We need a two-jaw pneumatic radial gripper for the firms that build robot handling cells. Their robots have to come straight down over a part, so each jaw must swing from parallel to 90° out. At 6 bar and with the jaws parallel it should hold 2.6 kg by friction alone: coefficient 0.1, safety factor two, gripping 150 mm from the jaw pivots. Each jaw also has to stand 1,200 N pushed straight back on its end. Leave at least 65 mm between the parallel jaws. If the air fails, the jaws must stay shut and keep hold of the part with the robot at rest.

Closed, it has to fit 130 x 75 x 240 mm, span no more than 270 mm open, and weigh under 4 kg. Air is filtered, 4 to 8 bar. We want half a second each way and ten million cycles, indoors with some dust. The customers' plates and fingers already exist. The base takes four M10 on 78 x 44 mm, front and back two M10 each, 78 apart and 95 above the base, all with 15 mm centring sleeves. Air comes by G1/8 fittings, or through the base at two M8 ports 14 apart and 35 right of centre, sealed by 9 x 1.5 O-rings. Fingers use two M8 a jaw, 25 apart, with 12 mm sleeves outside and 10 mm hollow dowels inside. Their position switches slide into type 8 T-slots.

Plan on 500 a year at a works cost under 600 euros. We're a machining shop: there's no money for casting or moulding tools, and two people assemble everything by hand.

The designer's answer:

**What 2.6 kg asks of a jaw**

The part weighs 2.6 × 9.81 = 25.5 N. With factor two, friction 0.1 and two gripping faces, each jaw must press with 25.5 × 2 / 0.2 = 255 N. At 150 mm from the pivot that is 38 Nm a jaw. This sets the size of the drive.

A 50 mm piston with a 14 mm rod has 1,810 mm² on its rod side, so 6 bar gives 1,086 N, or 543 N a jaw. If a rack turned a pinion on each jaw, the pitch radius would have to be 38 / 543 = 70 mm even without friction. The rack would then travel 110 mm for 90°, and neither figure fits a body 130 wide and 240 high. I need a lever that is long when the jaws are parallel and short elsewhere, because they grip nothing in mid swing.

A roller in a straight slot does this. A cross head on the rod, the driver, carries two rollers. Each runs in a slot in one jaw and passes 18 mm inside the jaw's pivot. It starts 15.5 mm below pivot height and rises 34 mm, which turns the jaw just past 90°. With the jaws parallel the slot leans 11° from the piston axis, so the effective arm is 18 + 15.5 / tan 11° = 98 mm. That gives 543 × 0.098 = 53 Nm a jaw before friction, and I estimate 41 Nm after bushes and seals. At 15° the arm would be 76 mm and the torque 41 Nm before losses, too little after them. A curved slot could flatten the torque, but it needs profile grinding on a case-hardened face. The cost aim decides for the straight one, which a plain wheel can finish.

A 40 mm piston would give 32 Nm a jaw on this arm before friction, so it fails. A 63 mm one would reach 31.5 mm from the axis. The M8 air ports that the customers' plates fix in the base lie 35.7 mm out, so their threads would come within 0.2 mm of it. So the bore is 50, in a body 64 deep, with 4.9 mm of wall between slot and bore.

**When one jaw touches first**

Both jaws hang on one driver, so the hardest case is one jaw meeting the work while the other is still free. At 8 bar air and spring pull with 1,448 + 232 = 1,680 N, and one roller takes 1,680 / sin 11° = 8.8 kN.

- On the 14 mm roller and a 21 mm line of contact that is about 1,480 MPa. The jaws are therefore 16MnCr5, case-hardened and ground, and the rollers through-hardened 100Cr6.
- The 8 mm drive pin bends to about 4,400 × 9 / 50 = 790 MPa, so it is hardened 420 stainless.
- The driver is thrust sideways with 1,680 / tan 11° = 8.6 kN. The rod mustn't carry that, so the driver's four ground ends slide on the end walls of a pocket in the housing with 0.08 mm of play. The two ends on the loaded side touch over about 177 mm², which gives 49 MPa.
- The pivot takes up to 11.4 kN if the work sits only 69.5 mm from it and the 1,200 N push is added. Two 10 mm flanged PTFE bushes a jaw see 11,400 / 180 = 63 MPa. Needle bearings would cost more and take no side load.

The pivots stand 84 mm apart. Each jaw has a round back of 34 mm radius about its pivot. The backs clear the driver's 15 mm web by 0.5 mm a side, and they keep the cover's notches shut to about 0.7 mm while the jaws swing. Some dust will still pass, so two M5 ports let the user feed sealing air or grease into the head.

**Holding on without air**

A check valve alone would hold the part only until something leaks, so a coil spring round the rod pushes the piston in the closing direction. It has 9.5 active coils of 3.4 mm wire and a rate of 3.2 N/mm. It gives 232 N with the jaws parallel and 340 N open. To hold all 2.6 kg at full reach it would have to be about 2.4 times as strong. The 48 mm left for it with the jaws open has no room for more coils to soften it, so it would then push with over 800 N. Air at 4 bar gives only 785 N, so the jaws wouldn't open fully. I keep the weaker spring, whose grip falls short of the brief. Its stress at the open end is high, near 890 MPa, so it is shot-peened.

Because the spring alone can't hold the heavier parts, each gripper is to come with a bought pilot-operated check valve with a hand vent, which isn't in the model yet. The user puts it in the closing line, on the robot's arm close to the gripper, where it serves the side, front and base ports alike and takes no room in the envelope. It traps the closing air when the supply fails, and pressure in the opening line unlocks it. If the hose between valve and gripper tears, only the spring holds. To rule that out the valve must sit in the port itself; I still have to ask whether the cells leave room for it. The trapped air must be let out by the hand vent before anyone works on the gripper. Any part still in the jaws must be supported first, because from then on only the spring holds it.

The piston can travel 3 mm past parallel, so that the workpiece takes the grip and not the end stop. Rubber buffers 4 mm thick end the stroke both ways.

**Air and switches**

Each chamber has a G1/8 port on the side, another in front and an M8 port in the base, joined by one upright gallery. The front and base ports leave the works plugged. An M4 jet with a 1.4 mm bore, reached through the side port, sets about 100 mm/s. The opening inlet enters a 52 mm bore below the 50 mm cylinder, so the piston seal passes no hole as it goes in. The gripper has no cable of its own; the switches sit in four T-slots and sense a magnet ring on the piston.

**Made from bar, built by hand**

At 500 a year, with no tooling money, everything we make in metal starts as bar, wire or flat stock. Weight decides the housing material: the cylinder section alone holds about 467 cm³ before ports and slots are cut, which is 1.3 kg in aluminium and 3.7 kg in steel. Housing, cover and jaws are milled, and piston, cap and spring guide turned. The driver is milled from 42CrMo4 bought already tempered, so no heat treatment moves its holes. Bushes, seals, clips, screws and plugs are bought.

The driver, with rollers, pins and rod, goes into the head from above. The slots are open at the bottom, so each jaw is lowered onto its roller and its pivot pin pushed through. Set screws from above lock the pins. Rod seal, spring guide, spring and piston follow from below. A fixture holds the spring while the piston screw is tightened, and the same fixture is needed to take it apart. Cap and retaining ring close the cylinder; dowels, cover and plugs come last. In service a jaw comes off without opening the cylinder.

**Against the brief**

- 2.6 kg at 6 bar: met by estimate, 41 Nm a jaw from air and about 8 from the spring against 38; to be tested. It holds only within about 1° of parallel. There I expect 71 Nm from air for both jaws together, plus the spring's share, against 76, so fingers must be shaped to grip parallel. Whether the customers' existing ones do is a question for the buyer.
- 90° a jaw: met at nominal sizes, 90.04°; the play named below can leave an unloaded jaw a fraction of a degree short, so the upper buffer must be 0.2 mm thinner, worth 0.5°.
- 1,200 N on each jaw: met with the grip included, at 63 MPa in the pivot bushes, which take about 140, at most 5,700 × 14.3 / 98 = 830 MPa of bending in the hardened pivot pins, which yield near 1,300, and 44 MPa in the rear pin bores, where a locking groove shortens the contact to 13 mm and the aluminium yields at 276.
- 65 mm between jaws: met, 73 mm.
- Hold without air: missed at full load. The jaws stay shut, but about 8 Nm a jaw holds only 1.1 kg at 150 mm with friction 0.1 and no safety factor. Heavier parts can drop once the air behind the check valve has leaked away, so before release the gripper must pass a leak test with its valve, holding 2.6 kg for the longest stop the customers expect. Beyond that time the trapped air may be gone, and only the spring's grip is left. The buyer has yet to say whether a time limit will do; if not, the rod needs a lock.
- Envelope: met, 113 × 64 × 215.5 mm closed and 243 mm open, against 130 × 75 × 240 and 270.
- Under 4 kg: met, 3.5 kg.
- 4 to 8 bar: met by estimate. At 4 bar, 785 N opens against 340 N of spring and some 60 N of seal drag.
- Half a second: about 0.34 s, to be tested with the customer's fingers.
- Ten million cycles: to be tested, above all the spring and the driver's ends on anodised aluminium. The pins' fatigue at some 800 MPa must be worked out first.
- Dust: to be tested; the jaw openings have no boots.
- Plates, fingers, air and switches: met, all interfaces as given: M10 on 78 × 44 mm and 95 mm up, M8 air ports 14 mm apart, finger holes 25 mm apart, G1/8 ports and type 8 slots.
- 600 euros: not costed; quotes and machining times must be added up before release. Bar stock, straight slots and bought plain bushes serve it; the check valve in the box counts toward it.

One more trade-off: an unloaded jaw has about 0.5° of play from slot, bushes and driver guide. The grip takes it up, but a jaw gives no precise position when empty.

design.py (build123d, millimetres) builds the pieces and their assembly, and ends with product, the parts list, where each made piece names the folder of its shop programs. Its other words: bodies: what moves as one, the first standing still; joins: how the copies of a body hold; joints: a tree, each at 0 in the pose drawn; flexible: thin and springy; stops: copies that meet at the end of a range; loops: pins that close a linkage; springs: their two ends; order: each copy with the way it comes from, and how far; show: about six seconds of the product at work; stands: false if it is held, hung or bolted down; mounted: what a wall, door or bench holds; along: threaded on before the wire is fixed; part_of: the larger machine; carries: the load of its use; yearly: how many are made in a year; spec: the ratings, loads, sizes and flows of such a product; drives: what moves each axis; tools: tool points with their payload; tolerances: datums, sizes and fits that matter, by piece.

FILE: design.py
"""Pneumatic two-jaw radial gripper: 50 mm piston, slotted guide, closing spring."""
from math import cos, pi, radians, sin, sqrt, tan

from build123d import *


# Threads: major diameter, pitch, tap drill
M4 = (4, 0.7, 3.3)
M5 = (5, 0.8, 4.2)
M6 = (6, 1, 5)
M8 = (8, 1.25, 6.8)
M10 = (10, 1.5, 8.5)
G18 = (9.728, 0.907, 8.8)  # G1/8, ISO 228
EDGE = 0.5  # chamfer on outside edges
BREAK = 0.3  # broken edges of the cylinder section
LEAD = 0.4  # lead-in of seats and spigots

# Housing, outside
BODY_W, BODY_D, BODY_H = 100, 64, 104.5
HEAD_W, HEAD_D, HEAD_TOP = 113, 63, 165
HEAD_END_R, HEAD_CORNER_R = 100, 1.5
PIVOT_X, PIVOT_Z, PIVOT_D = 42, 136, 10
FORK_FLOOR = 122.5

# Mounting: M10 with 15 H7 seats for ZBH-15 centring sleeves
MOUNT_X, MOUNT_Z = 39, 95
SEAT_D, SEAT_DEPTH = 15, 3.1
MOUNT_THREAD, BASE_Y, BASE_THREAD, BASE_DRILL = 20, 22, 18, 22.5

# Type 8 T-slots for proximity switches
SENSOR_X, SENSOR_TOP, SENSOR_MOUTH, SENSOR_DEPTH = 18, 100.5, 5.3, 6
SENSOR_W, SENSOR_LIP = 6.5, 1.5

# Air: each chamber has a G1/8 port in front and side and a flange port in the base, linked by a gallery
PORT_X, OPEN_PORT_Z, CLOSE_PORT_Z, PORT_LEAD = 35, 32, 70, 0.1
PORT_THREAD, SIDE_DRILL = 9, 14  # the front ports run on to their galleries at full width
GALLERY_Y, GALLERY_D, PASSAGE_D = 7, M8[2], 5
FEED_SEAT_D, FEED_SEAT_DEPTH, FEED_THREAD = 12, 1.1, 10  # M8 behind a seat for the adapter's O-ring 9 x 1.5
# A jet is screwed into each inlet, behind the gallery: they hold the piston to about 100 mm/s, a third of a second a stroke
INLET_START, INLET_THREAD, INLET_DRILL, OPEN_INLET_Z, CLOSE_INLET_Z = 18.5, 23.6, 28, 14.5, 75  # M4
JET_BORE, JET_L, JET_KEY, JET_SOCKET = 1.4, 4, 2, 1.5
PLUG_KEY, PLUG_SUNK, SOCKET_POINT = 5, 0.5, 140
PLUG_L, PLUG_SOCKET = 6, 3.5  # parallel thread, so that a plug runs in below the mounting face
PURGE_X, PURGE_Z = 5.5, 135  # M5 ports for sealing air and grease
PURGE_THREAD = 7

# Cover
COVER_T, NOTCH_X, NOTCH_W, NOTCH_R = 10, 27.5, 23, 2.5
COVER_SCREW_Y, CBORE_D, CBORE_DEPTH, M6_CLEAR = 21.5, 11, 6.2, 6.6
COVER_RELIEF, RELIEF_X, RELIEF_R = 2.5, 17, 6.5  # pockets over the jaws' backs
DOWEL_D, DOWEL_SLIP, DOWEL_L, DOWEL_X, DOWEL_Y = 4, 4.03, 10, 33, 27  # H7 in the head, free in the cover, shut in between them
DOWEL_IN_HEAD, DOWEL_IN_COVER, DOWEL_DRILL, REAMER_ROOM = 6, 5, 3.8, 1

# Jaw, about its pivot; x points outward
JAW_W, JAW_INNER, JAW_OUTER, JAW_TIP, JAW_SHOULDER = 22, -5.5, 14.5, 79.5, 31
HUB_R, BACK_R, HEEL_T, HEEL_R, ROOT_R = 12.5, 34, 9.5, 3, 5.5
FINGER_HOLES = (JAW_TIP - 10, JAW_TIP - 35)  # M8
OUTER_SEAT_D, FINGER_SEAT_DEPTH = 12, 2.6  # H7 for ZBH-12 centring sleeves
INNER_SEAT_D = 10  # H7 for hollow dowels 10 x 8.2; the lower one stays above the cover
FINGER_FACES = ((JAW_OUTER, 1, OUTER_SEAT_D), (JAW_INNER, -1, INNER_SEAT_D))  # x, outward, seat
BUSH_D, BUSH_L, BUSH_FLANGE_D, BUSH_FLANGE_T, BUSH_LEAD = 12, 9, 18, 1, 1  # ISO 3547, two a jaw; the flanges take the thrust
BUSH_GRIP, BUSH_PLAY = 0.04, 0.04  # the play is that of a bush as pressed in
FLANK_PLAY = 0.16  # takes up the scatter of fork and flanges
FORK_W = JAW_W + 2 * BUSH_FLANGE_T + FLANK_PLAY
PIN_D, PIN_L = PIVOT_D - 0.01, HEAD_D - 0.2
PIN_GROOVE_D, PIN_GROOVE_W, LOCK_SCREW_L = 9, 6, 6  # an M6 set screw locks the pin
PIN_GROOVE = (PIN_GROOVE_D, COVER_SCREW_Y - PIN_GROOVE_W / 2, COVER_SCREW_Y + PIN_GROOVE_W / 2)

# Slotted guide: the roller passes the pivot at CRANK; it starts DROP below it and rises by STROKE, which is 90 degrees.
# The arm at closure is 98 mm, of which bushes and seals take a fifth: at 6 bar the air gives both jaws about 82 Nm
# closing and 89 Nm opening. The torque falls as the jaws open, so fingers are shaped to grip with the jaws parallel.
CRANK, DROP, STROKE = 18, 15.5, 34
SLOT_LEAN, SLOT_OVERRUN, SLOT_MOUTH, SLOT_LEAD = 11, 0.5, 23.5, 1
SLOT_W, ROLLER_PLAY = 14, 0.01  # each roller is graded to its slot
ROLLER_BORE, ROLLER_BUSH_L = 10, 10  # ISO 3547, two a roller
ROLLER_SWELL = 0.02  # a roller grows as its bushes are pressed in, and is ground so much smaller
SWING, SWING_SPARE = 90, 0.1  # the stroke ends just past square
OVERTRAVEL, OVERSWING = 3, 1.6  # past parallel, so that the workpiece takes the grip before the buffer does
DRIVE_X, DRIVE_Z = PIVOT_X - CRANK, PIVOT_Z - DROP
SLOT_WAY = (sin(radians(SLOT_LEAN)), cos(radians(SLOT_LEAN)))
SLOT_OFFSET = CRANK * SLOT_WAY[1] - DROP * SLOT_WAY[0]
SLOT_ROOT = sqrt(CRANK**2 - SLOT_OFFSET**2) - SLOT_OVERRUN
ROLLER_D = SLOT_W - ROLLER_PLAY - ROLLER_SWELL
GRIP_ARM = CRANK + DROP / tan(radians(SLOT_LEAN))

# Driver, from the rollers' level. Its four ground ends slide on the pocket's end walls, which take the side thrust when
# one jaw meets the work first. That thrust crosses the rod's axis 5 to 6 mm above the rollers, within the ends' height.
DRIVER_W, DRIVER_BELOW, DRIVER_ABOVE, DRIVER_WEB = 36, 8.5, 8.5, 15
DRIVER_GAP, DRIVER_RELIEF_R, DRIVER_PLAY = JAW_W + 0.4, 3.5, 0.08  # the anodised layer takes 0.025 of the play
POCKET_L, POCKET_W, POCKET_R, POCKET_FLOOR, WELL_L = 64, 46, 8.5, 108, 96
BAY_W = DRIVER_W + 1 + 2 * POCKET_R  # the end walls stay flat over the driver's width
GUIDE_PLACE = 0.02  # plus or minus, on each end wall and each cheek of the fork
DRIVER_L, DRIVER_H = POCKET_L - DRIVER_PLAY, DRIVER_BELOW + DRIVER_ABOVE

# Drive pin, from under its head: pushed into H7 holes and kept by an E-clip
DRIVE_PIN_SEAT, DRIVE_HEAD_D, DRIVE_HEAD_T, DRIVE_PIN_NOSE = 8, 11, 2, 0.8
DRIVE_PIN_D, DRIVE_PIN_L = DRIVE_PIN_SEAT - 0.01, DRIVER_W + 3
DRIVE_PIN_RELIEF = (7.6, 0, 1)  # root, from, to
CLIP_D, CLIP_T, CLIP_GROOVE = 12, 0.7, (6, DRIVER_W + 0.1, DRIVER_W + 0.85)  # DIN 6799

# Cylinder. The opening inlet lies in the wider bore of the cap, so the piston seal passes no hole on its way in
BORE, BORE_TOP = 50, 100
CAP_SEAT_D, CAP_SEAT_TOP, CAP_BORE, CAP_BORE_TOP = 54, 7.1, 52, 16.3
SEAL_RAMP = 30  # degrees, the lead-in of both bores
CAP_LEAD, BORE_LEAD = (step / tan(radians(SEAL_RAMP)) for step in (EDGE, (CAP_BORE - BORE) / 2))
RING_D, RING_Z, RING_T, RING_GROOVE = 57, 3, 2, 2.15  # DIN 472 for a 54 bore
ROD_D, ROD_PASSAGE = 14, 14.5
ROD_SEAL_D, ROD_SEAL_H, ROD_SEAL_SEAT = 22, 4, 6.5
ROD_BUSH_D, ROD_BUSH_L = 16, 10  # ISO 3547

# Buffers: each is buttoned in behind a lip, and the piston's hub strikes it through the lip's mouth
BUFFER_D, BUFFER_BORE, BUFFER_T, BUFFER_GRIP = 29, 16, 4, 0.3
BUFFER_RECESS, BUFFER_MOUTH, BUFFER_LIP = 5, 26, 0.9

# End cap, from the face that bears on the retaining ring
CAP_H, CAP_FLANGE, CAP_PLAY = 8, 2, 0.1
CAP_GROOVE = (48.8, 3.8, 6.5)  # root, from, to: O-ring 48 x 2
CAP_HUB_D, CAP_HUB_H = 36, 4
CAP_CUP_D, CAP_FLOOR = 45, 4  # takes the piston's nose
CAP_Z = RING_Z + RING_T

# Piston, from the lower face of its hub; grooves are root, from, to
PISTON_D, PISTON_H, PISTON_HUB_D, PISTON_CBORE = 49.6, 26.5, 25, 12
NOSE_D, NOSE_START, NOSE_END = 44, 2.5, 9  # holds the spring's foot, and lets the air in under the piston
SEAL_GROOVE, MAGNET_GROOVE, GUIDE_GROOVE = (42, 10.5, 14.5), (42, 16, 20), (47, 21.5, 25)
SPRING_POCKET_D, SPRING_FLOOR = 40, 6
SPIGOT_D, SPIGOT_L, SPIGOT_PLAY, SOCKET_DEPTH = 10, 8, 0.03, 8.5
SOCKET_GROOVE = (12.3, 22, 24.1)  # O-ring 10 x 1.5 round the rod's spigot
BUFFER_Z = CAP_Z + CAP_FLOOR - BUFFER_RECESS
PISTON_Z = BUFFER_Z + BUFFER_T + OVERTRAVEL

# Rod, from its lower shoulder
ROD_Z = PISTON_Z + PISTON_H
ROD_L = DRIVE_Z - DRIVER_BELOW - ROD_Z
ROD_PLAY, ROD_LEAD = 0.03, 1.5  # f7, and the tapers that pass the rod seal and the O-ring
ROD_THREAD, ROD_DRILL = 12, 15  # M6
PILOT_L, PILOT_DEPTH, STUD_L, STUD_RELIEF_D, STUD_RELIEF_W = 2, 2.5, DRIVER_H - 0.2, 6.2, 2.5  # M8
# The spanner flats lie at the piston end, which never reaches the bush or the rod seal
FLATS, FLATS_L, FLATS_R = 12, 8, 8  # they run out in a radius, over which the seal slides as it is fitted

# Closing spring: 3.2 N/mm, 230 N with the jaws parallel and 340 N open. It is shot-peened for ten million strokes,
# and coiled to EN 15800 grade 1, so that it stays free in the piston's pocket
SPRING_WIRE, SPRING_D, SPRING_COILS, SPRING_FREE = 3.4, 39, 9.5, 155
GUIDE_FLANGE_D, GUIDE_FLANGE_T, GUIDE_D = 49.7, 1.2, 31.5
GUIDE_PILOT_D, GUIDE_PILOT_L = ROD_SEAL_D - 0.05, 2  # centres the guide in the rod seal's seat
GUIDE_Z = ROD_Z + STROKE + BUFFER_T - BUFFER_RECESS
GUIDE_H = BORE_TOP - GUIDE_Z
SPRING_Z = PISTON_Z + SPRING_FLOOR
SPRING_L = BORE_TOP - GUIDE_FLANGE_T - SPRING_Z

# Hole patterns
SIDES = (1, -1)
BASE_HOLES = [(sx * MOUNT_X, sy * BASE_Y) for sx, sy in ((1, 1), (-1, 1), (-1, -1), (1, -1))]
COVER_SCREWS = [(sx * PIVOT_X, sy * COVER_SCREW_Y) for sx, sy in ((1, 1), (-1, 1), (-1, -1), (1, -1))]
LOCK_HOLES, BLIND_HOLES = COVER_SCREWS[:2], COVER_SCREWS[2:]  # the rear pair runs on to the pivots
COVER_FREE, COVER_THREAD, COVER_DRILL = 5, 18, 21  # the threads start below a clear length, over which the screws stretch
DOWELS = [(s * DOWEL_X, s * DOWEL_Y) for s in SIDES]
AIRWAYS = [(-GALLERY_Y, OPEN_PORT_Z, OPEN_INLET_Z), (GALLERY_Y, CLOSE_PORT_Z, CLOSE_INLET_Z)]  # gallery y, front z, side z
COVER_TOP = HEAD_TOP + COVER_T

UP = (Align.CENTER, Align.CENTER, Align.MIN)
DOWN = (Align.CENTER, Align.CENTER, Align.MAX)


def section(*points):
    """Half section of a round piece, from (diameter, z) points."""
    with BuildSketch(Plane.XZ, mode=Mode.PRIVATE) as half:
        with BuildLine():
            Polyline([(d / 2, z) for d, z in points], close=True)
        make_face()
    return half.sketch


def groove(outside, sizes):
    root, start, end = sizes
    return [(outside, start), (root, start), (root, end), (outside, end)]


def stepped(*steps, lead=0):
    """The room of a hole below z = 0, from (diameter, depth) steps, with a lead-in at its mouth."""
    with BuildPart(mode=Mode.PRIVATE) as room:
        for d, depth in steps:
            Cylinder(d / 2, depth, align=DOWN)
        if lead:
            Cone(steps[0][0] / 2, steps[0][0] / 2 + lead, lead, align=DOWN)
    return room.part


def buffer_seat():
    """The room of a buffer below z = 0, undercut behind its lip."""
    with BuildPart(mode=Mode.PRIVATE) as room:
        add(stepped((BUFFER_MOUTH, BUFFER_RECESS), lead=BREAK))
        with Locations((0, 0, -BUFFER_LIP)):
            Cylinder(BUFFER_D / 2, BUFFER_RECESS - BUFFER_LIP, align=DOWN)
    return room.part


def head_outline():
    with BuildSketch(mode=Mode.PRIVATE) as outline:
        Rectangle(2 * HEAD_W, HEAD_D)
        for side in SIDES:
            with Locations(Location((side * (HEAD_W / 2 - HEAD_END_R), 0), 90)):
                Circle(HEAD_END_R, mode=Mode.INTERSECT)
        fillet(outline.vertices(), HEAD_CORNER_R)
    return outline.sketch


def cover_outline():
    with BuildSketch(mode=Mode.PRIVATE) as outline:
        add(head_outline())
        with GridLocations(2 * NOTCH_X + HEAD_W / 2, 0, 2, 1):
            RectangleRounded(HEAD_W / 2, NOTCH_W, NOTCH_R, mode=Mode.SUBTRACT)
    return outline.sketch


def pocket_outline():
    """The driver's pocket, with a bay at each end that carries the corners clear of the guide faces."""
    with BuildSketch(mode=Mode.PRIVATE) as outline:
        Rectangle(POCKET_L - 2 * POCKET_R, POCKET_W)
        with GridLocations(POCKET_L - 2 * POCKET_R, 0, 2, 1):
            SlotOverall(BAY_W, 2 * POCKET_R, rotation=90)
    return outline.sketch


def driver_outline():
    with BuildSketch(mode=Mode.PRIVATE) as outline:
        with Locations((0, -DRIVER_BELOW)):
            Rectangle(DRIVER_L, DRIVER_H, align=(Align.CENTER, Align.MIN))
        chamfer(outline.vertices(), EDGE)
    return outline.sketch


def slot_point(across, along):
    """A point of the jaw, from its pivot: across the slot toward the piston axis, and along it toward its mouth."""
    return -across * SLOT_WAY[1] - along * SLOT_WAY[0], across * SLOT_WAY[0] - along * SLOT_WAY[1]


def jaw_blank():
    """Finger, hub, heel, and the round back that shuts the cover's notch."""
    neck = JAW_SHOULDER - sqrt(ROOT_R**2 - (ROOT_R - JAW_OUTER + HUB_R) ** 2)
    nape = (JAW_INNER, sqrt(BACK_R**2 - JAW_INNER**2))
    edge = SLOT_OFFSET - SLOT_W / 2 - HEEL_T
    horn, heel = slot_point(sqrt(BACK_R**2 - SLOT_MOUTH**2), SLOT_MOUTH), slot_point(edge, SLOT_MOUTH)
    throat = slot_point(edge, sqrt(HUB_R**2 - edge**2))
    with BuildSketch(mode=Mode.PRIVATE) as blank:
        with BuildLine():
            Line((HUB_R, 0), (HUB_R, neck))
            RadiusArc((HUB_R, neck), (JAW_OUTER, JAW_SHOULDER), ROOT_R)
            Polyline((JAW_OUTER, JAW_SHOULDER), (JAW_OUTER, JAW_TIP), (JAW_INNER, JAW_TIP), nape)
            ThreePointArc(nape, (-BACK_R, 0), horn)
            Polyline(horn, heel, throat)
            ThreePointArc(throat, (0, -HUB_R), (HUB_R, 0))
        make_face()
        for corner, radius in ((nape, ROOT_R), (horn, HEEL_R), (heel, HEEL_R), (throat, ROOT_R)):
            fillet(blank.vertices().sort_by_distance((*corner, 0))[0], radius)
        chamfer(blank.vertices().group_by(Axis.Y)[-1], EDGE)
    return blank.sketch


def jaw_outline():
    """The slot is open, so that a jaw lifts off its roller while the cylinder stays shut."""
    with BuildSketch(mode=Mode.PRIVATE) as outline:
        add(jaw_blank())
        with Locations(slot_point(SLOT_OFFSET, SLOT_MOUTH)):
            SlotCenterToCenter(2 * (SLOT_MOUTH - SLOT_ROOT), SLOT_W, rotation=90 - SLOT_LEAN, mode=Mode.SUBTRACT)
        for side in SIDES:
            lip = slot_point(SLOT_OFFSET + side * SLOT_W / 2, SLOT_MOUTH)
            chamfer(outline.vertices().sort_by_distance((*lip, 0))[0], SLOT_LEAD)
    return outline.sketch


def make_housing():
    with BuildPart() as housing:
        # Cylinder section and head
        Box(BODY_W, BODY_D, BODY_H, align=UP)
        chamfer(housing.edges() - housing.edges().group_by(Axis.Z)[-1].filter_by(Axis.Y), BREAK)
        extrude(Plane.XY.offset(BODY_H) * head_outline(), HEAD_TOP - BODY_H)
        # Fork for the jaws, well for their heels, pocket for the driver
        with Locations((0, 0, FORK_FLOOR)):
            Box(2 * HEAD_W, FORK_W, HEAD_TOP - FORK_FLOOR, align=UP, mode=Mode.SUBTRACT)
        with BuildSketch(Plane.XY.offset(POCKET_FLOOR)):
            RectangleRounded(WELL_L, FORK_W, POCKET_R)
            add(pocket_outline())
        extrude(amount=HEAD_TOP - POCKET_FLOOR, mode=Mode.SUBTRACT)
        chamfer(housing.edges().group_by(Axis.Z)[-1], EDGE)
        # Cap seat with ring groove, bores of cap and piston, seat of the rod seal
        revolve(section(
            (0, 0), (CAP_SEAT_D + 2 * EDGE, 0), (CAP_SEAT_D, EDGE),
            *groove(CAP_SEAT_D, (RING_D, RING_Z, RING_Z + RING_GROOVE)),
            (CAP_SEAT_D, CAP_SEAT_TOP), (CAP_BORE + 2 * EDGE, CAP_SEAT_TOP), (CAP_BORE, CAP_SEAT_TOP + CAP_LEAD),
            (CAP_BORE, CAP_BORE_TOP), (BORE, CAP_BORE_TOP + BORE_LEAD), (BORE, BORE_TOP), (0, BORE_TOP),
        ), Axis.Z, mode=Mode.SUBTRACT)
        hole = stepped((ROD_SEAL_D, ROD_SEAL_SEAT), (ROD_PASSAGE, POCKET_FLOOR - BORE_TOP), lead=LEAD)
        with Locations((0, 0, BORE_TOP)):
            add(hole, rotation=(180, 0, 0), mode=Mode.SUBTRACT)
        # Front and back: sensor slots, mounting holes, pivot bores
        for side in SIDES:
            face = Plane((0, -side * BODY_D / 2, 0), (side, 0, 0), (0, -side, 0))
            for width, start, end, taper in (
                (SENSOR_MOUTH + 2 * BREAK, 0, 2 * BREAK, 45), (SENSOR_MOUTH, 0, SENSOR_DEPTH, 0), (SENSOR_W, SENSOR_LIP, SENSOR_DEPTH, 0),
            ):
                with BuildSketch(face.offset(-start)):
                    with GridLocations(2 * SENSOR_X, 0, 2, 1):
                        SlotCenterToCenter(2 * SENSOR_TOP - SENSOR_MOUTH, width, rotation=90)
                extrude(amount=start - end, taper=taper, mode=Mode.SUBTRACT)
            hole = stepped((SEAT_D, SEAT_DEPTH), (M10[0], MOUNT_THREAD), (M10[2], BODY_D / 2), lead=LEAD)
            with Locations(face), Locations([(s * MOUNT_X, MOUNT_Z) for s in SIDES]):
                add(hole, mode=Mode.SUBTRACT)
            hole = stepped((PIVOT_D, HEAD_D / 2), lead=LEAD)
            with Locations(face.offset((HEAD_D - BODY_D) / 2)), Locations([(s * PIVOT_X, PIVOT_Z) for s in SIDES]):
                add(hole, mode=Mode.SUBTRACT)
        # Base threads
        hole = stepped((SEAT_D, SEAT_DEPTH), (M10[0], BASE_THREAD), (M10[2], BASE_DRILL), lead=LEAD)
        with Locations(BASE_HOLES):
            add(hole, rotation=(180, 0, 0), mode=Mode.SUBTRACT)
        # Airways
        port = (G18[0], PORT_THREAD)
        feed = (FEED_SEAT_D, FEED_SEAT_DEPTH), (M8[0], FEED_THREAD)
        inlet = (PASSAGE_D, INLET_START), (M4[0], INLET_THREAD), (M4[2], INLET_DRILL)
        for y, front_z, side_z in AIRWAYS:
            for mouth, outward, hole in (
                ((PORT_X, y, 0), (0, 0, -1), stepped(*feed, (GALLERY_D, max(front_z, side_z) + PASSAGE_D))),
                ((PORT_X, -BODY_D / 2, front_z), (0, -1, 0), stepped(port, (G18[2], BODY_D / 2 + y), lead=PORT_LEAD)),
                ((BODY_W / 2, y, side_z), (1, 0, 0), stepped(port, (G18[2], SIDE_DRILL), *inlet, lead=PORT_LEAD)),
            ):
                with Locations(Plane(mouth, z_dir=outward)):
                    add(hole, mode=Mode.SUBTRACT)
        hole = stepped((M5[0], PURGE_THREAD), (M5[2], HEAD_D / 2))
        with Locations(Plane.XZ.offset(HEAD_D / 2)), Locations([(s * PURGE_X, PURGE_Z) for s in SIDES]):
            add(hole, mode=Mode.SUBTRACT)
        # Top: cover screws, pivot locks, dowels
        for places, hole in (
            (BLIND_HOLES, stepped((M6_CLEAR, COVER_FREE), (M6[0], COVER_THREAD), (M6[2], COVER_DRILL))),
            (LOCK_HOLES, stepped((M6_CLEAR, COVER_FREE), (M6[0], HEAD_TOP - PIVOT_Z))),
            (DOWELS, stepped((DOWEL_D, DOWEL_IN_HEAD), (DOWEL_DRILL, DOWEL_IN_HEAD + REAMER_ROOM), lead=LEAD)),
        ):
            with Locations(Plane.XY.offset(HEAD_TOP)), Locations(places):
                add(hole, mode=Mode.SUBTRACT)
    return housing.part


def make_cover():
    with BuildPart() as cover:
        extrude(cover_outline(), COVER_T)
        chamfer(cover.edges().group_by(Axis.Z)[0] + cover.edges().group_by(Axis.Z)[-1], EDGE)
        with BuildSketch():
            with GridLocations(2 * RELIEF_X + HEAD_W / 2, 0, 2, 1):
                RectangleRounded(HEAD_W / 2, NOTCH_W, RELIEF_R)
        extrude(amount=COVER_RELIEF, mode=Mode.SUBTRACT)
        with Locations(Plane.XY.offset(COVER_T)):
            Hole(M10[0] / 2)  # a long screw with a lock nut, in place of the plug, meets the driver and limits the opening
            with Locations(COVER_SCREWS):
                CounterBoreHole(M6_CLEAR / 2, CBORE_D / 2, CBORE_DEPTH)
        hole = stepped((DOWEL_SLIP, DOWEL_IN_COVER), (DOWEL_DRILL, DOWEL_IN_COVER + REAMER_ROOM), lead=LEAD)
        with Locations(DOWELS):
            add(hole, rotation=(180, 0, 0), mode=Mode.SUBTRACT)
    return cover.part


def make_jaw():
    with BuildPart() as jaw:
        extrude(Plane.XZ * jaw_outline(), JAW_W / 2, both=True)
        chamfer(jaw.edges().group_by(Axis.Y)[0] + jaw.edges().group_by(Axis.Y)[-1], EDGE)
        hole = stepped((BUSH_D, JAW_W / 2), lead=BUSH_LEAD)
        with Locations([Plane((0, s * JAW_W / 2, 0), (1, 0, 0), (0, s, 0)) for s in SIDES]):
            add(hole, mode=Mode.SUBTRACT)
        for x, outward, seat in FINGER_FACES:
            hole = stepped((seat, FINGER_SEAT_DEPTH), (M8[0], (JAW_OUTER - JAW_INNER) / 2), lead=LEAD)
            with Locations([Plane((x, 0, z), (0, 0, 1), (outward, 0, 0)) for z in FINGER_HOLES]):
                add(hole, mode=Mode.SUBTRACT)
    return jaw.part


def make_driver():
    with BuildPart() as driver:
        with BuildSketch(Plane.XZ):
            add(driver_outline())
            with GridLocations(2 * DRIVE_X, 0, 2, 1):
                Circle(DRIVE_PIN_SEAT / 2, mode=Mode.SUBTRACT)
        extrude(amount=DRIVER_W / 2, both=True)
        chamfer(driver.edges().group_by(Axis.Y)[0] + driver.edges().group_by(Axis.Y)[-1], LEAD)
        # A fork for each jaw, with relieved corners
        with BuildSketch():
            with GridLocations(DRIVER_WEB + 2 * DRIVE_X, 0, 2, 1):
                Rectangle(2 * DRIVE_X, DRIVER_GAP)
            with GridLocations(DRIVER_WEB, DRIVER_GAP - 2 * DRIVER_RELIEF_R, 2, 2):
                Circle(DRIVER_RELIEF_R)
        extrude(amount=DRIVER_H, both=True, mode=Mode.SUBTRACT)
        hole = stepped((SPIGOT_D, PILOT_DEPTH), (M8[0], DRIVER_H), lead=LEAD)
        with Locations((0, 0, -DRIVER_BELOW)):
            add(hole, rotation=(180, 0, 0), mode=Mode.SUBTRACT)
    return driver.part


def make_rod():
    d, spigot = ROD_D - ROD_PLAY, SPIGOT_D - SPIGOT_PLAY
    pilot, tip, start = ROD_L + PILOT_L, ROD_L + STUD_L, (M8[0] - STUD_RELIEF_D) / 2
    with BuildPart() as rod:
        revolve(section(
            (0, -SPIGOT_L), (spigot - 2 * EDGE, -SPIGOT_L), (spigot, ROD_LEAD - SPIGOT_L), (spigot, 0),
            (d - 2 * EDGE, 0), (d, ROD_LEAD), (d, ROD_L),
            (spigot, ROD_L), (spigot, pilot - LEAD), (spigot - 2 * LEAD, pilot),
            (STUD_RELIEF_D, pilot), (STUD_RELIEF_D, pilot + STUD_RELIEF_W), (M8[0], pilot + STUD_RELIEF_W),
            (M8[0], tip - start), (STUD_RELIEF_D, tip), (0, tip),
        ), Axis.Z)
        with BuildSketch(Plane.YZ):
            with GridLocations(FLATS + 2 * FLATS_R, 0, 2, 1):
                SlotCenterToCenter(2 * FLATS_L, 2 * FLATS_R, rotation=90)
        extrude(amount=ROD_D / 2, both=True, mode=Mode.SUBTRACT)
        hole = stepped((M6[0], ROD_THREAD), (M6[2], ROD_DRILL))
        with Locations((0, 0, -SPIGOT_L)):
            add(hole, rotation=(180, 0, 0), mode=Mode.SUBTRACT)
    return rod.part


def make_piston():
    with BuildPart() as piston:
        revolve(section(
            (0, 0), (PISTON_HUB_D - 2 * EDGE, 0), (PISTON_HUB_D, EDGE), (PISTON_HUB_D, NOSE_START),
            (NOSE_D, NOSE_START), (NOSE_D, NOSE_END), (PISTON_D, NOSE_END),
            *groove(PISTON_D, SEAL_GROOVE), *groove(PISTON_D, MAGNET_GROOVE), *groove(PISTON_D, GUIDE_GROOVE),
            (PISTON_D, PISTON_H), (0, PISTON_H),
        ), Axis.Z)
        with BuildSketch(Plane.XY.offset(SPRING_FLOOR)):
            Circle(SPRING_POCKET_D / 2)
            Circle(PISTON_HUB_D / 2, mode=Mode.SUBTRACT)
        extrude(amount=PISTON_H, mode=Mode.SUBTRACT)
        chamfer(piston.edges().group_by(Axis.Z)[-1], EDGE)
        socket = stepped((SPIGOT_D, SOCKET_DEPTH), lead=LEAD)
        with Locations((0, 0, PISTON_H)):
            add(socket, mode=Mode.SUBTRACT)
        revolve(section(*groove(0, SOCKET_GROOVE)), Axis.Z, mode=Mode.SUBTRACT)
        add(stepped((CBORE_D, PISTON_CBORE), (M6_CLEAR, PISTON_H)), rotation=(180, 0, 0), mode=Mode.SUBTRACT)
    return piston.part


def make_end_cap():
    flange, spigot = CAP_SEAT_D - CAP_PLAY, CAP_BORE - CAP_PLAY
    with BuildPart() as cap:
        revolve(section(
            (0, -CAP_HUB_H), (CAP_HUB_D - 2 * EDGE, -CAP_HUB_H), (CAP_HUB_D, EDGE - CAP_HUB_H), (CAP_HUB_D, 0),
            (flange, 0), (flange, CAP_FLANGE), (spigot, CAP_FLANGE), *groove(spigot, CAP_GROOVE),
            (spigot, CAP_H - EDGE), (spigot - 2 * EDGE, CAP_H),
            (CAP_CUP_D + 2 * LEAD, CAP_H), (CAP_CUP_D, CAP_H - LEAD), (CAP_CUP_D, CAP_FLOOR), (0, CAP_FLOOR),
        ), Axis.Z)
        seat = buffer_seat()
        with Locations((0, 0, CAP_FLOOR)):
            add(seat, mode=Mode.SUBTRACT)
    return cap.part


def make_spring_guide():
    """Centres the spring, keeps the rod seal in its seat and carries the rod bush and the upper buffer."""
    top = GUIDE_H + GUIDE_PILOT_L
    with BuildPart() as guide:
        revolve(section(
            (ROD_PASSAGE, 0), (GUIDE_D - 2 * EDGE, 0), (GUIDE_D, EDGE), (GUIDE_D, GUIDE_H - GUIDE_FLANGE_T),
            (GUIDE_FLANGE_D, GUIDE_H - GUIDE_FLANGE_T), (GUIDE_FLANGE_D, GUIDE_H - EDGE), (GUIDE_FLANGE_D - 2 * EDGE, GUIDE_H),
            (GUIDE_PILOT_D, GUIDE_H), (GUIDE_PILOT_D, top - BREAK), (GUIDE_PILOT_D - 2 * BREAK, top), (ROD_PASSAGE, top),
        ), Axis.Z)
        add(buffer_seat(), rotation=(180, 0, 0), mode=Mode.SUBTRACT)
        seat = stepped((ROD_BUSH_D, ROD_BUSH_L), lead=LEAD)
        with Locations((0, 0, top)):
            add(seat, mode=Mode.SUBTRACT)
    return guide.part


def make_drive_pin():
    with BuildPart() as pin:
        revolve(section(
            (0, -DRIVE_HEAD_T), (DRIVE_HEAD_D, -DRIVE_HEAD_T), (DRIVE_HEAD_D, 0),
            *groove(DRIVE_PIN_D, DRIVE_PIN_RELIEF)[1:], *groove(DRIVE_PIN_D, CLIP_GROOVE),
            (DRIVE_PIN_D, DRIVE_PIN_L - DRIVE_PIN_NOSE), (DRIVE_PIN_D - 2 * DRIVE_PIN_NOSE, DRIVE_PIN_L), (0, DRIVE_PIN_L),
        ), Axis.Z)
    return pin.part


def make_pivot_pin():
    end = PIN_L / 2
    with BuildPart() as pin:
        revolve(section(
            (0, -end), (PIN_D - 2 * LEAD, -end), (PIN_D, LEAD - end), *groove(PIN_D, PIN_GROOVE),
            (PIN_D, end - LEAD), (PIN_D - 2 * LEAD, end), (0, end),
        ), Axis.Z)
    return pin.part


def ring(outside, inside, height, lead=0):
    """A plain ring or pin that stands on z = 0."""
    with BuildPart() as plain:
        Cylinder(outside / 2, height, align=UP)
        if inside:
            Hole(inside / 2)
        if lead:
            chamfer(plain.edges().filter_by(GeomType.CIRCLE), lead)
    return plain.part


def make_roller():
    return ring(ROLLER_D, ROLLER_BORE, JAW_W, LEAD)


def make_buffer():
    return ring(BUFFER_D + BUFFER_GRIP, BUFFER_BORE, BUFFER_T)


def make_closing_spring():
    return ring(SPRING_D, SPRING_D - 2 * SPRING_WIRE, SPRING_L)


# Standard parts


def make_pivot_bush():
    """Its flange stands on z = 0."""
    bore, outside, end = PIN_D + BUSH_PLAY, BUSH_D + BUSH_GRIP, BUSH_FLANGE_T - BUSH_L
    with BuildPart() as bush:
        revolve(section(
            (bore, end + BREAK), (bore + 2 * BREAK, end), (outside - 2 * BREAK, end), (outside, end + BREAK), (outside, 0),
            (BUSH_FLANGE_D, 0), (BUSH_FLANGE_D, BUSH_FLANGE_T), (bore + 2 * EDGE, BUSH_FLANGE_T), (bore, BUSH_FLANGE_T - EDGE),
        ), Axis.Z)
    return bush.part


def make_e_clip():
    root = CLIP_GROOVE[0]
    with BuildPart() as clip:
        with BuildSketch():
            Circle(CLIP_D / 2)
            Circle(root / 2, mode=Mode.SUBTRACT)
            Polygon((0, -0.35 * root), (CLIP_D / 2, -0.65 * root), (CLIP_D / 2, 0.65 * root), (0, 0.35 * root), align=None, mode=Mode.SUBTRACT)
        extrude(amount=CLIP_T)
    return clip.part


def make_piston_seal():
    root, start, end = SEAL_GROOVE
    low, high, middle = start + 0.2, end - 0.2, (start + end) / 2
    with BuildPart() as seal:
        revolve(section(
            (root, low), (BORE - 1, low), (BORE + 1, low + 0.7), (BORE - 0.6, middle),
            (BORE + 1, high - 0.7), (BORE - 1, high), (root, high),
        ), Axis.Z)
        for z in (low, high):
            with Locations((0, 0, z)):
                Torus((root + BORE) / 4, 1, mode=Mode.SUBTRACT)
    return seal.part


def make_rod_seal():
    """U-ring, its lips toward the bore."""
    with BuildPart() as seal:
        revolve(section(
            (ROD_D - 0.6, 0.5), (ROD_D + 1.4, 0), (ROD_D + 3.4, 2.2), (ROD_SEAL_D - 3.4, 2.2), (ROD_SEAL_D - 1.4, 0),
            (ROD_SEAL_D + 0.6, 0.5), (ROD_SEAL_D, ROD_SEAL_H), (ROD_D, ROD_SEAL_H),
        ), Axis.Z)
    return seal.part


def make_slit_ring(outside, sizes):
    """Wear ring and magnet are slit, and open over the piston's lands."""
    root, start, end = sizes
    with BuildPart() as band:
        with BuildSketch():
            Circle(outside / 2)
            Circle(root / 2, mode=Mode.SUBTRACT)
            with Locations((-BORE / 2, 0)):
                Rectangle(BORE / 2, 2, mode=Mode.SUBTRACT)
        extrude(amount=end - start - 0.2)
    return band.part


def make_o_ring(bore, cord):
    with BuildPart() as seal:
        Torus((bore + cord) / 2, cord / 2)
    return seal.part


def make_retaining_ring():
    with BuildPart() as clip:
        with BuildSketch():
            Circle(RING_D / 2)
            with Locations((0, -1)):
                Circle(RING_D / 2 - 3.7, mode=Mode.SUBTRACT)
            with Locations((0, -RING_D / 2)):
                Rectangle(18, 16, mode=Mode.SUBTRACT)
            with PolarLocations(RING_D / 2 - 4.6, 2, 247, 92):
                Circle(3.4)
                Circle(1.25, mode=Mode.SUBTRACT)
        extrude(amount=RING_T)
    return clip.part


def key_socket(across_flats, z):
    with BuildSketch(Plane.XY.offset(z), mode=Mode.PRIVATE) as socket:
        RegularPolygon(across_flats / 2, 6, major_radius=False)
    return socket.sketch


def make_set_screw(d, length, key, socket):
    with BuildPart() as screw:
        Cylinder(d / 2, length, align=DOWN)
        chamfer(screw.edges().filter_by(GeomType.CIRCLE), EDGE)
        extrude(key_socket(key, 0), -socket, mode=Mode.SUBTRACT)
        point = key / 2 / tan(radians(SOCKET_POINT / 2))
        revolve(section((0, -socket), (key - 0.1, -socket), (0, -socket - point)), Axis.Z, mode=Mode.SUBTRACT)
    return screw.part


def make_jet():
    with BuildPart() as jet:
        add(make_set_screw(M4[0], JET_L, JET_KEY, JET_SOCKET))
        Hole(JET_BORE / 2)
    return jet.part


def make_cap_screw(d, length, head, key):
    with BuildPart() as screw:
        Cylinder(d / 2, length, align=DOWN)
        Cylinder(head / 2, d, align=UP)
        chamfer(screw.edges().group_by(Axis.Z)[0] + screw.edges().group_by(Axis.Z)[-1], EDGE)
        extrude(key_socket(key, d), -0.55 * d, mode=Mode.SUBTRACT)
    return screw.part

if __name__ == "__main__":
    jaw, pivot_pin, drive_pin, roller, buffer = make_jaw(), make_pivot_pin(), make_drive_pin(), make_roller(), make_buffer()
    pivot_bush = make_pivot_bush()
    roller_bush = ring(ROLLER_BORE + BUSH_GRIP, DRIVE_PIN_D + BUSH_PLAY, ROLLER_BUSH_L, BREAK)
    rod_bush = ring(ROD_BUSH_D + BUSH_GRIP, ROD_D + 0.02, ROD_BUSH_L, BREAK)
    e_clip, jet = make_e_clip(), make_jet()
    dowel = ring(DOWEL_D, 0, DOWEL_L, LEAD)
    piston_screw = make_cap_screw(M6[0], 16, 10, 5)
    cover_screw = make_cap_screw(M6[0], 20, 10, 5)
    lock_screw = make_set_screw(M6[0], LOCK_SCREW_L, 3, 2)
    purge_plug = make_set_screw(M5[0], 6, 2.5, 2.3)
    port_plug = make_set_screw(G18[0], PLUG_L, PLUG_KEY, PLUG_SOCKET)
    base_plug = make_set_screw(M8[0], PLUG_L, 4, 2.3)
    TO_BACK, TO_FRONT, TO_BASE, TO_RIGHT = (-90, 0, 0), (90, 0, 0), (180, 0, 0), (0, 90, 0)
    assembly = Compound(children=[
        Location((0, 0, 0)) * make_housing(),  # Housing-1
        Location((0, 0, HEAD_TOP)) * make_cover(),  # Cover-1
        Location((PIVOT_X, 0, PIVOT_Z)) * jaw,  # Jaw-1
        Location((-PIVOT_X, 0, PIVOT_Z), (0, 0, 180)) * jaw,  # Jaw-2
        *[Location((s * PIVOT_X, -t * JAW_W / 2, PIVOT_Z), (t * 90, 0, 0)) * pivot_bush for s in SIDES for t in SIDES],  # Pivot bush
        *[Location((s * PIVOT_X, 0, PIVOT_Z), TO_BACK) * pivot_pin for s in SIDES],  # Pivot pin
        *[Location((x, y, PIVOT_Z + PIN_GROOVE_D / 2 + LOCK_SCREW_L)) * lock_screw for x, y in LOCK_HOLES],  # Pivot locking screw
        Location((0, 0, DRIVE_Z)) * make_driver(),  # Driver-1
        *[Location((s * DRIVE_X, -DRIVER_W / 2, DRIVE_Z), TO_BACK) * drive_pin for s in SIDES],  # Drive pin
        *[Location((s * DRIVE_X, -JAW_W / 2, DRIVE_Z), TO_BACK) * roller for s in SIDES],  # Roller
        *[Location((s * DRIVE_X, t * (LEAD - JAW_W / 2), DRIVE_Z), (-t * 90, 0, 0)) * roller_bush for s in SIDES for t in SIDES],  # Roller bush
        *[Location((s * DRIVE_X, CLIP_GROOVE[1] - DRIVER_W / 2, DRIVE_Z), (-90, 0, 90)) * e_clip for s in SIDES],  # Drive pin clip
        Location((0, 0, ROD_Z)) * make_rod(),  # Piston rod-1
        Location((0, 0, PISTON_Z)) * make_piston(),  # Piston-1
        Location((0, 0, PISTON_Z)) * make_piston_seal(),  # Piston seal-1
        Location((0, 0, PISTON_Z + MAGNET_GROOVE[1])) * make_slit_ring(BORE - 1, MAGNET_GROOVE),  # Magnet ring-1
        Location((0, 0, PISTON_Z + GUIDE_GROOVE[1])) * make_slit_ring(BORE - 0.06, GUIDE_GROOVE),  # Wear ring-1
        Location((0, 0, PISTON_Z + sum(SOCKET_GROOVE[1:]) / 2)) * make_o_ring(SPIGOT_D, 1.5),  # Rod O-ring-1
        Location((0, 0, PISTON_Z + PISTON_CBORE), TO_BASE) * piston_screw,  # Piston screw-1
        Location((0, 0, SPRING_Z)) * make_closing_spring(),  # Closing spring-1
        Location((0, 0, GUIDE_Z)) * make_spring_guide(),  # Spring guide-1
        *[Location((0, 0, z)) * buffer for z in (BUFFER_Z, ROD_Z + STROKE)],  # Buffer
        Location((0, 0, BORE_TOP + ROD_SEAL_SEAT - ROD_SEAL_H)) * make_rod_seal(),  # Rod seal-1
        Location((0, 0, BORE_TOP + GUIDE_PILOT_L - ROD_BUSH_L)) * rod_bush,  # Rod bush-1
        Location((0, 0, CAP_Z)) * make_end_cap(),  # End cap-1
        Location((0, 0, CAP_Z + sum(CAP_GROOVE[1:]) / 2)) * make_o_ring(48, 2),  # Cap O-ring-1
        Location((0, 0, RING_Z)) * make_retaining_ring(),  # Retaining ring-1
        *[Location((PORT_X, PLUG_SUNK - BODY_D / 2, z), TO_FRONT) * port_plug for _, z, _ in AIRWAYS],  # Port plug
        *[Location((PORT_X, y, FEED_SEAT_DEPTH + PLUG_SUNK), TO_BASE) * base_plug for y, _, _ in AIRWAYS],  # Base plug
        *[Location((BODY_W / 2 - INLET_START, y, z), TO_RIGHT) * jet for y, _, z in AIRWAYS],  # Throttle jet
        *[Location((s * PURGE_X, -HEAD_D / 2, PURGE_Z), TO_FRONT) * purge_plug for s in SIDES],  # Sealing air plug
        *[Location((x, y, HEAD_TOP - DOWEL_IN_HEAD)) * dowel for x, y in DOWELS],  # Dowel
        *[Location((x, y, COVER_TOP - CBORE_DEPTH)) * cover_screw for x, y in COVER_SCREWS],  # Cover screw
        Location((0, 0, COVER_TOP)) * make_set_screw(M10[0], 10, 5, 4),  # Cover plug-1
    ])

BAR, MAX_BAR = 6, 8
SPRING_RATE = 81500 * SPRING_WIRE**4 / (8 * (SPRING_D - SPRING_WIRE) ** 3 * SPRING_COILS)
CLOSING_AREA = pi / 4 * (BORE**2 - ROD_D**2)
JAW_TORQUE = round((CLOSING_AREA * MAX_BAR / 10 + SPRING_RATE * (SPRING_FREE - SPRING_L)) / 2 * GRIP_ARM / 1000)
ALUMINIUM = {"material": "aluminium 6061-T6", "finish": "#dcdcdc anodised aluminium"}
ABOVE, BELOW, FRONT, BACK, RIGHT = [0, 0, 1], [0, 0, -1], [0, -1, 0], [0, 1, 0], [1, 0, 0]

product = {
    "name": "Pneumatic radial gripper, size 50, with closing spring",
    "yearly": 500,
    "pieces": {
        "Housing": {"folder": "housing", **ALUMINIUM},
        "Cover": {"folder": "cover", **ALUMINIUM},
        "Jaw": {"folder": "jaw", "material": "case-hardening steel 16MnCr5", "finish": "#b9bbb9 nickel steel"},
        "Pivot pin": {"folder": "pivot_pin", "material": "stainless steel 420", "finish": "stainless steel"},
        "Drive pin": {"folder": "drive_pin", "material": "stainless steel 420", "finish": "stainless steel"},
        "Driver": {"folder": "driver", "material": "alloy steel 42CrMo4", "finish": "blackened steel",
                   "threads": [{"male": False, "d": M8[0], "pitch": M8[1], "from": [0, 0, PILOT_DEPTH - DRIVER_BELOW], "to": [0, 0, DRIVER_ABOVE]}]},
        "Roller": {"folder": "roller", "material": "bearing steel 100Cr6", "finish": "steel"},
        "Piston rod": {"folder": "piston_rod", "material": "stainless steel 420", "finish": "stainless steel",
                       "threads": [{"male": True, "d": M8[0], "pitch": M8[1], "from": [0, 0, ROD_L + STUD_L], "to": [0, 0, ROD_L + PILOT_L + STUD_RELIEF_W]}]},
        "Piston": {"folder": "piston", **ALUMINIUM},
        "Spring guide": {"folder": "spring_guide", **ALUMINIUM},
        "End cap": {"folder": "end_cap", **ALUMINIUM},
        "Closing spring": {"folder": "closing_spring", "material": "spring steel", "finish": "blackened steel"},  # oil-tempered wire EN 10270-2 VDSiCr
        "Buffer": {"folder": "buffer", "material": "rubber NBR", "finish": "black rubber"},
        "Pivot bush": {"bought": "flanged wrapped plain bush ISO 3547, 10 x 12 x 9, flange 18 x 1, steel-backed PTFE", "material": "steel", "finish": "bronze", "grams": 3.2},
        "Rod bush": {"bought": "wrapped plain bush ISO 3547, 14 x 16 x 10, steel-backed PTFE", "material": "steel", "finish": "bronze", "grams": 3.4},
        "Roller bush": {"bought": "wrapped plain bush ISO 3547, 8 x 10 x 10, steel-backed PTFE", "material": "steel", "finish": "bronze", "grams": 2.1},
        "Drive pin clip": {"bought": "DIN6799 6"},
        "Piston seal": {"bought": "double-acting pneumatic piston seal 50 x 42 x 3.6, polyurethane", "material": "polyurethane rubber", "finish": "#2f6fb5 rubber", "grams": 2},
        "Rod seal": {"bought": "pneumatic rod lip seal 14 x 22 x 4, polyurethane", "material": "polyurethane rubber", "finish": "#2f6fb5 rubber", "grams": 1},
        "Magnet ring": {"bought": "slit rubber-bonded NdFeB magnet ring 49 x 42 x 3.8, Br 0.5 T, magnetised axially", "material": "rubber NBR", "finish": "#4a3b32 rubber", "grams": 9},  # NdFeB-filled NBR
        "Wear ring": {"bought": "slit piston guide ring 50 x 47 x 3.3, acetal", "material": "acetal (POM)", "finish": "white plastic", "grams": 1, "flexible": True},
        "Cap O-ring": {"bought": "ORING 48x2", "material": "rubber NBR"},
        "Rod O-ring": {"bought": "ORING 10x1.5", "material": "rubber NBR"},
        "Retaining ring": {"bought": "internal circlip DIN 472, 54 x 2", "material": "spring steel", "finish": "blackened steel", "grams": 8, "flexible": True},
        "Port plug": {"bought": "headless socket plug G1/8 x 6, parallel thread ISO 228, coated with sealant", "material": "steel", "finish": "zinc steel", "grams": 2.6,
                      "threads": [{"male": True, "d": G18[0], "pitch": G18[1], "from": [0, 0, 0], "to": [0, 0, -PLUG_L]}]},
        "Throttle jet": {"bought": "orifice set screw M4 x 4 with hex socket, bore 1.4, coated with thread lock", "material": "stainless steel 303", "finish": "stainless steel", "grams": 0.3,
                         "threads": [{"male": True, "d": M4[0], "pitch": M4[1], "from": [0, 0, 0], "to": [0, 0, -JET_L]}]},
        "Base plug": {"bought": "ISO4026 M8x6", "finish": "zinc steel"},
        "Sealing air plug": {"bought": "ISO4026 M5x6", "finish": "zinc steel"},
        "Cover plug": {"bought": "ISO4026 M10x10", "finish": "zinc steel"},
        "Pivot locking screw": {"bought": "ISO4026 M6x6"},
        "Piston screw": {"bought": "ISO4762 M6x16"},
        "Cover screw": {"bought": "ISO4762 M6x20", "finish": "zinc steel"},
        "Dowel": {"bought": "ISO2338 4x10"},
    },
    # The pocket's guide faces and the fork's cheeks are finished in one set-up, from the piston axis
    "tolerances": {"Housing": {
        "general": "ISO 2768-mK",
        "datums": [[0, SPRING_D / 2, BORE_TOP], [-BORE / 2, 0, BORE_TOP / 2], [PIVOT_X, -COVER_SCREW_Y, PIVOT_Z]],  # cylinder's end, its bore, a pivot bore
        "features": [{"at": [s * x, t * y, DRIVE_Z + STROKE], "place": GUIDE_PLACE}
                     for x, y in ((POCKET_L / 2, (DRIVER_W + DRIVER_GAP) / 4), (PIVOT_X, FORK_W / 2)) for s in SIDES for t in SIDES],
    }},
    "bodies": {
        "housing": ["Housing-1"],
        "piston": ["Piston-1", "Piston seal-1", "Magnet ring-1", "Wear ring-1", "Rod O-ring-1", "Piston screw-1",
                   "Piston rod-1", "Driver-1", "Drive pin-1", "Drive pin-2", "Drive pin clip-1", "Drive pin clip-2"],
        "right jaw": ["Jaw-1", "Pivot bush-1", "Pivot bush-2"],
        "left jaw": ["Jaw-2", "Pivot bush-3", "Pivot bush-4"],
        "right roller": ["Roller-1", "Roller bush-1", "Roller bush-2"],
        "left roller": ["Roller-2", "Roller bush-3", "Roller bush-4"],
    },
    "joins": [
        ["Rod bush-1", "Spring guide-1", "press"],
        ["Retaining ring-1", "Housing-1", "snap"],
        ["Wear ring-1", "Piston-1", "snap"],
        ["Buffer-1", "End cap-1", "press"],
        ["Buffer-2", "Spring guide-1", "press"],
        *[[f"Pivot bush-{n}", f"Jaw-{(n + 1) // 2}", "press"] for n in (1, 2, 3, 4)],
        *[[f"Roller bush-{n}", f"Roller-{(n + 1) // 2}", "press"] for n in (1, 2, 3, 4)],
        *[[f"Drive pin clip-{n}", f"Drive pin-{n}", "snap"] for n in (1, 2)],
    ],
    "joints": [
        {"name": "stroke", "type": "slide", "on": "housing", "moves": "piston", "at": [0, 0, PISTON_Z], "axis": ABOVE, "range": [-OVERTRAVEL, STROKE]},
        *[{"name": f"{hand} jaw", "type": "hinge", "on": "housing", "moves": f"{hand} jaw",
           "at": [s * PIVOT_X, 0, PIVOT_Z], "axis": [0, s, 0], "range": [-OVERSWING, SWING + SWING_SPARE]} for hand, s in (("right", 1), ("left", -1))],
        *[{"name": f"{hand} roller", "type": "hinge", "on": "piston", "moves": f"{hand} roller",
           "at": [s * DRIVE_X, 0, DRIVE_Z], "axis": [0, s, 0]} for hand, s in (("right", 1), ("left", -1))],
    ],
    "loops": [{"type": "slot", "between": [f"{hand} jaw", f"{hand} roller"], "at": [s * DRIVE_X, 0, DRIVE_Z], "axis": [0, 1, 0],
               "along": [s * SLOT_WAY[0], 0, SLOT_WAY[1]]} for hand, s in (("right", 1), ("left", -1))],
    "stops": [
        {"joint": "stroke", "at": -OVERTRAVEL, "between": ["Piston-1", "Buffer-1"]},
        {"joint": "stroke", "at": STROKE, "between": ["Piston-1", "Buffer-2"]},
    ],
    "springs": [{"copy": "Closing spring-1", "from": ["piston", [0, 0, SPRING_Z]], "to": ["housing", [0, 0, SPRING_Z + SPRING_L]]}],
    # Air is the only supply: 4 to 8 bar from the machine's 5/2 valve to the two side ports. Venting both lets the spring
    # close the jaws. The gripper has no board or cable; the machine's 24 V switches lie in the T-slots and sense the magnet.
    "drives": [{"joint": "stroke", "by": ["Housing-1", "Piston-1"], "rated": round(CLOSING_AREA * BAR / 10),
                "peak": round(CLOSING_AREA * MAX_BAR / 10), "speed": 100, "brake": False}],
    "tools": [{"on": f"Jaw-{n}", "at": [s * (PIVOT_X + JAW_INNER), 0, PIVOT_Z + FINGER_HOLES[0]], "payload_kg": 1.3}
              for n, s in enumerate(SIDES, 1)],  # 2.6 kg between the two
    # Slots, guide faces, bushes and seals go in greased; the rod, the piston screw and the set screws take thread locker,
    # the plugs sealant. One hand holds a roller or a jaw in its fork while the other pushes the pin through.
    # The rod is tightened to 15 Nm, the piston screw to 6 Nm. A fixture holds the spring while piston and cap go in.
    "order": [
        {"put": ["Housing-1"]},
        {"put": ["Throttle jet-1", "Throttle jet-2"], "from": RIGHT, "travel": 30},
        *[{"group": f"{part.lower()} {n}", "steps": [
            {"put": [f"{part}-{n}"]},
            {"put": [f"{bush}-{2 * n - 1}"], "from": FRONT, "travel": 15},
            {"put": [f"{bush}-{2 * n}"], "from": BACK, "travel": 15},
        ]} for part, bush in (("Roller", "Roller bush"), ("Jaw", "Pivot bush")) for n in (1, 2)],
        {"group": "rod", "steps": [
            {"put": ["Driver-1"]},
            *[step for n in (1, 2) for step in (
                {"put": [f"@roller {n}"], "from": ABOVE, "travel": 25},
                {"put": [f"Drive pin-{n}"], "from": FRONT, "travel": 45},
                {"put": [f"Drive pin clip-{n}"], "from": ABOVE, "travel": 20},
            )],
            {"put": ["Piston rod-1"], "from": BELOW, "travel": 20},
        ]},
        {"put": ["@rod"], "from": ABOVE, "travel": 145},
        *[step for n, s in enumerate(SIDES, 1) for step in (
            {"put": [f"@jaw {n}"], "from": [s * SLOT_WAY[0], 0, SLOT_WAY[1]], "travel": 115},
            {"put": [f"Pivot pin-{n}"], "from": BACK, "travel": 70},
        )],
        {"put": ["Pivot locking screw-1", "Pivot locking screw-2"], "from": ABOVE, "travel": 30},
        {"put": ["Rod seal-1"], "from": BELOW, "travel": 110},
        {"group": "guide", "steps": [
            {"put": ["Spring guide-1"]},
            {"put": ["Rod bush-1"], "from": ABOVE, "travel": 15},
            {"put": ["Buffer-2"], "from": BELOW, "travel": 10},
        ]},
        {"put": ["@guide"], "from": BELOW, "travel": 105},
        {"put": ["Closing spring-1"], "from": BELOW, "travel": 105},
        {"group": "piston", "steps": [
            {"put": ["Piston-1"]},
            {"put": ["Magnet ring-1"], "from": ABOVE, "travel": 15},
            {"put": ["Piston seal-1"], "from": BELOW, "travel": 10},
            {"put": ["Wear ring-1"], "from": ABOVE, "travel": 10},
            {"put": ["Rod O-ring-1"], "from": ABOVE, "travel": 10},
        ]},
        {"put": ["@piston"], "from": BELOW, "travel": 40},
        {"put": ["Piston screw-1"], "from": BELOW, "travel": 40},
        {"group": "cap", "steps": [{"put": ["End cap-1"]}, {"put": ["Cap O-ring-1", "Buffer-1"], "from": ABOVE, "travel": 10}]},
        {"put": ["@cap"], "from": BELOW, "travel": 20},
        {"put": ["Retaining ring-1"], "from": BELOW, "travel": 10},
        {"put": ["Base plug-1", "Base plug-2"], "from": BELOW, "travel": 15},
        {"put": ["Port plug-1", "Port plug-2", "Sealing air plug-1", "Sealing air plug-2"], "from": FRONT, "travel": 15},
        {"put": ["Dowel-1", "Dowel-2"], "from": ABOVE, "travel": 15},
        {"put": ["Cover-1"], "from": ABOVE, "travel": 55},
        {"put": [*[f"Cover screw-{n}" for n in (1, 2, 3, 4)], "Cover plug-1"], "from": ABOVE, "travel": 30},
    ],
    "show": [
        {"move": {"stroke": STROKE}, "seconds": 1.5},
        {"move": {"stroke": 0}, "seconds": 1.2},
        {"move": {"stroke": STROKE / 2}, "seconds": 0.7},
        {"move": {"stroke": -OVERTRAVEL}, "seconds": 0.6},
        {"move": {"stroke": STROKE}, "seconds": 1},
        {"move": {"stroke": 0}, "seconds": 1},
    ],
    "carries": [{"on": [f"Jaw-{n}"], "newtons": 1200} for n in (1, 2)],
    "stands": False,
    "mounted": ["Housing-1"],
    "part_of": "handling robot",
    "spec": {
        "grams": 3500,
        "size": [HEAD_W, BODY_D, PIVOT_Z + JAW_TIP],
        "mates": [["Housing-1", "G1/8"], ["Housing-1", "M10"], ["Jaw-1", "M8"], ["Jaw-2", "M8"]],
        # A jaw's load is what 8 bar and the spring give before friction.
        "loads": [{"in": "Housing-1", "bar": MAX_BAR}, *[{"joint": f"{hand} jaw", "newton_metres": JAW_TORQUE} for hand in ("right", "left")]],
        "work": [{"drive": "stroke", "by": "fluid", "out": f"{hand} jaw", "travel": SWING,
                  "rated": round(CLOSING_AREA * BAR / 20)} for hand in ("right", "left")],
        "flows": [{"of": "air", "bar": MAX_BAR, "in": [BODY_W / 2 - 2, y, z], "out": [NOSE_D / 2 + 0.4, y, z], "bore": JET_BORE}
                  for y, _, z in AIRWAYS],
    },
}
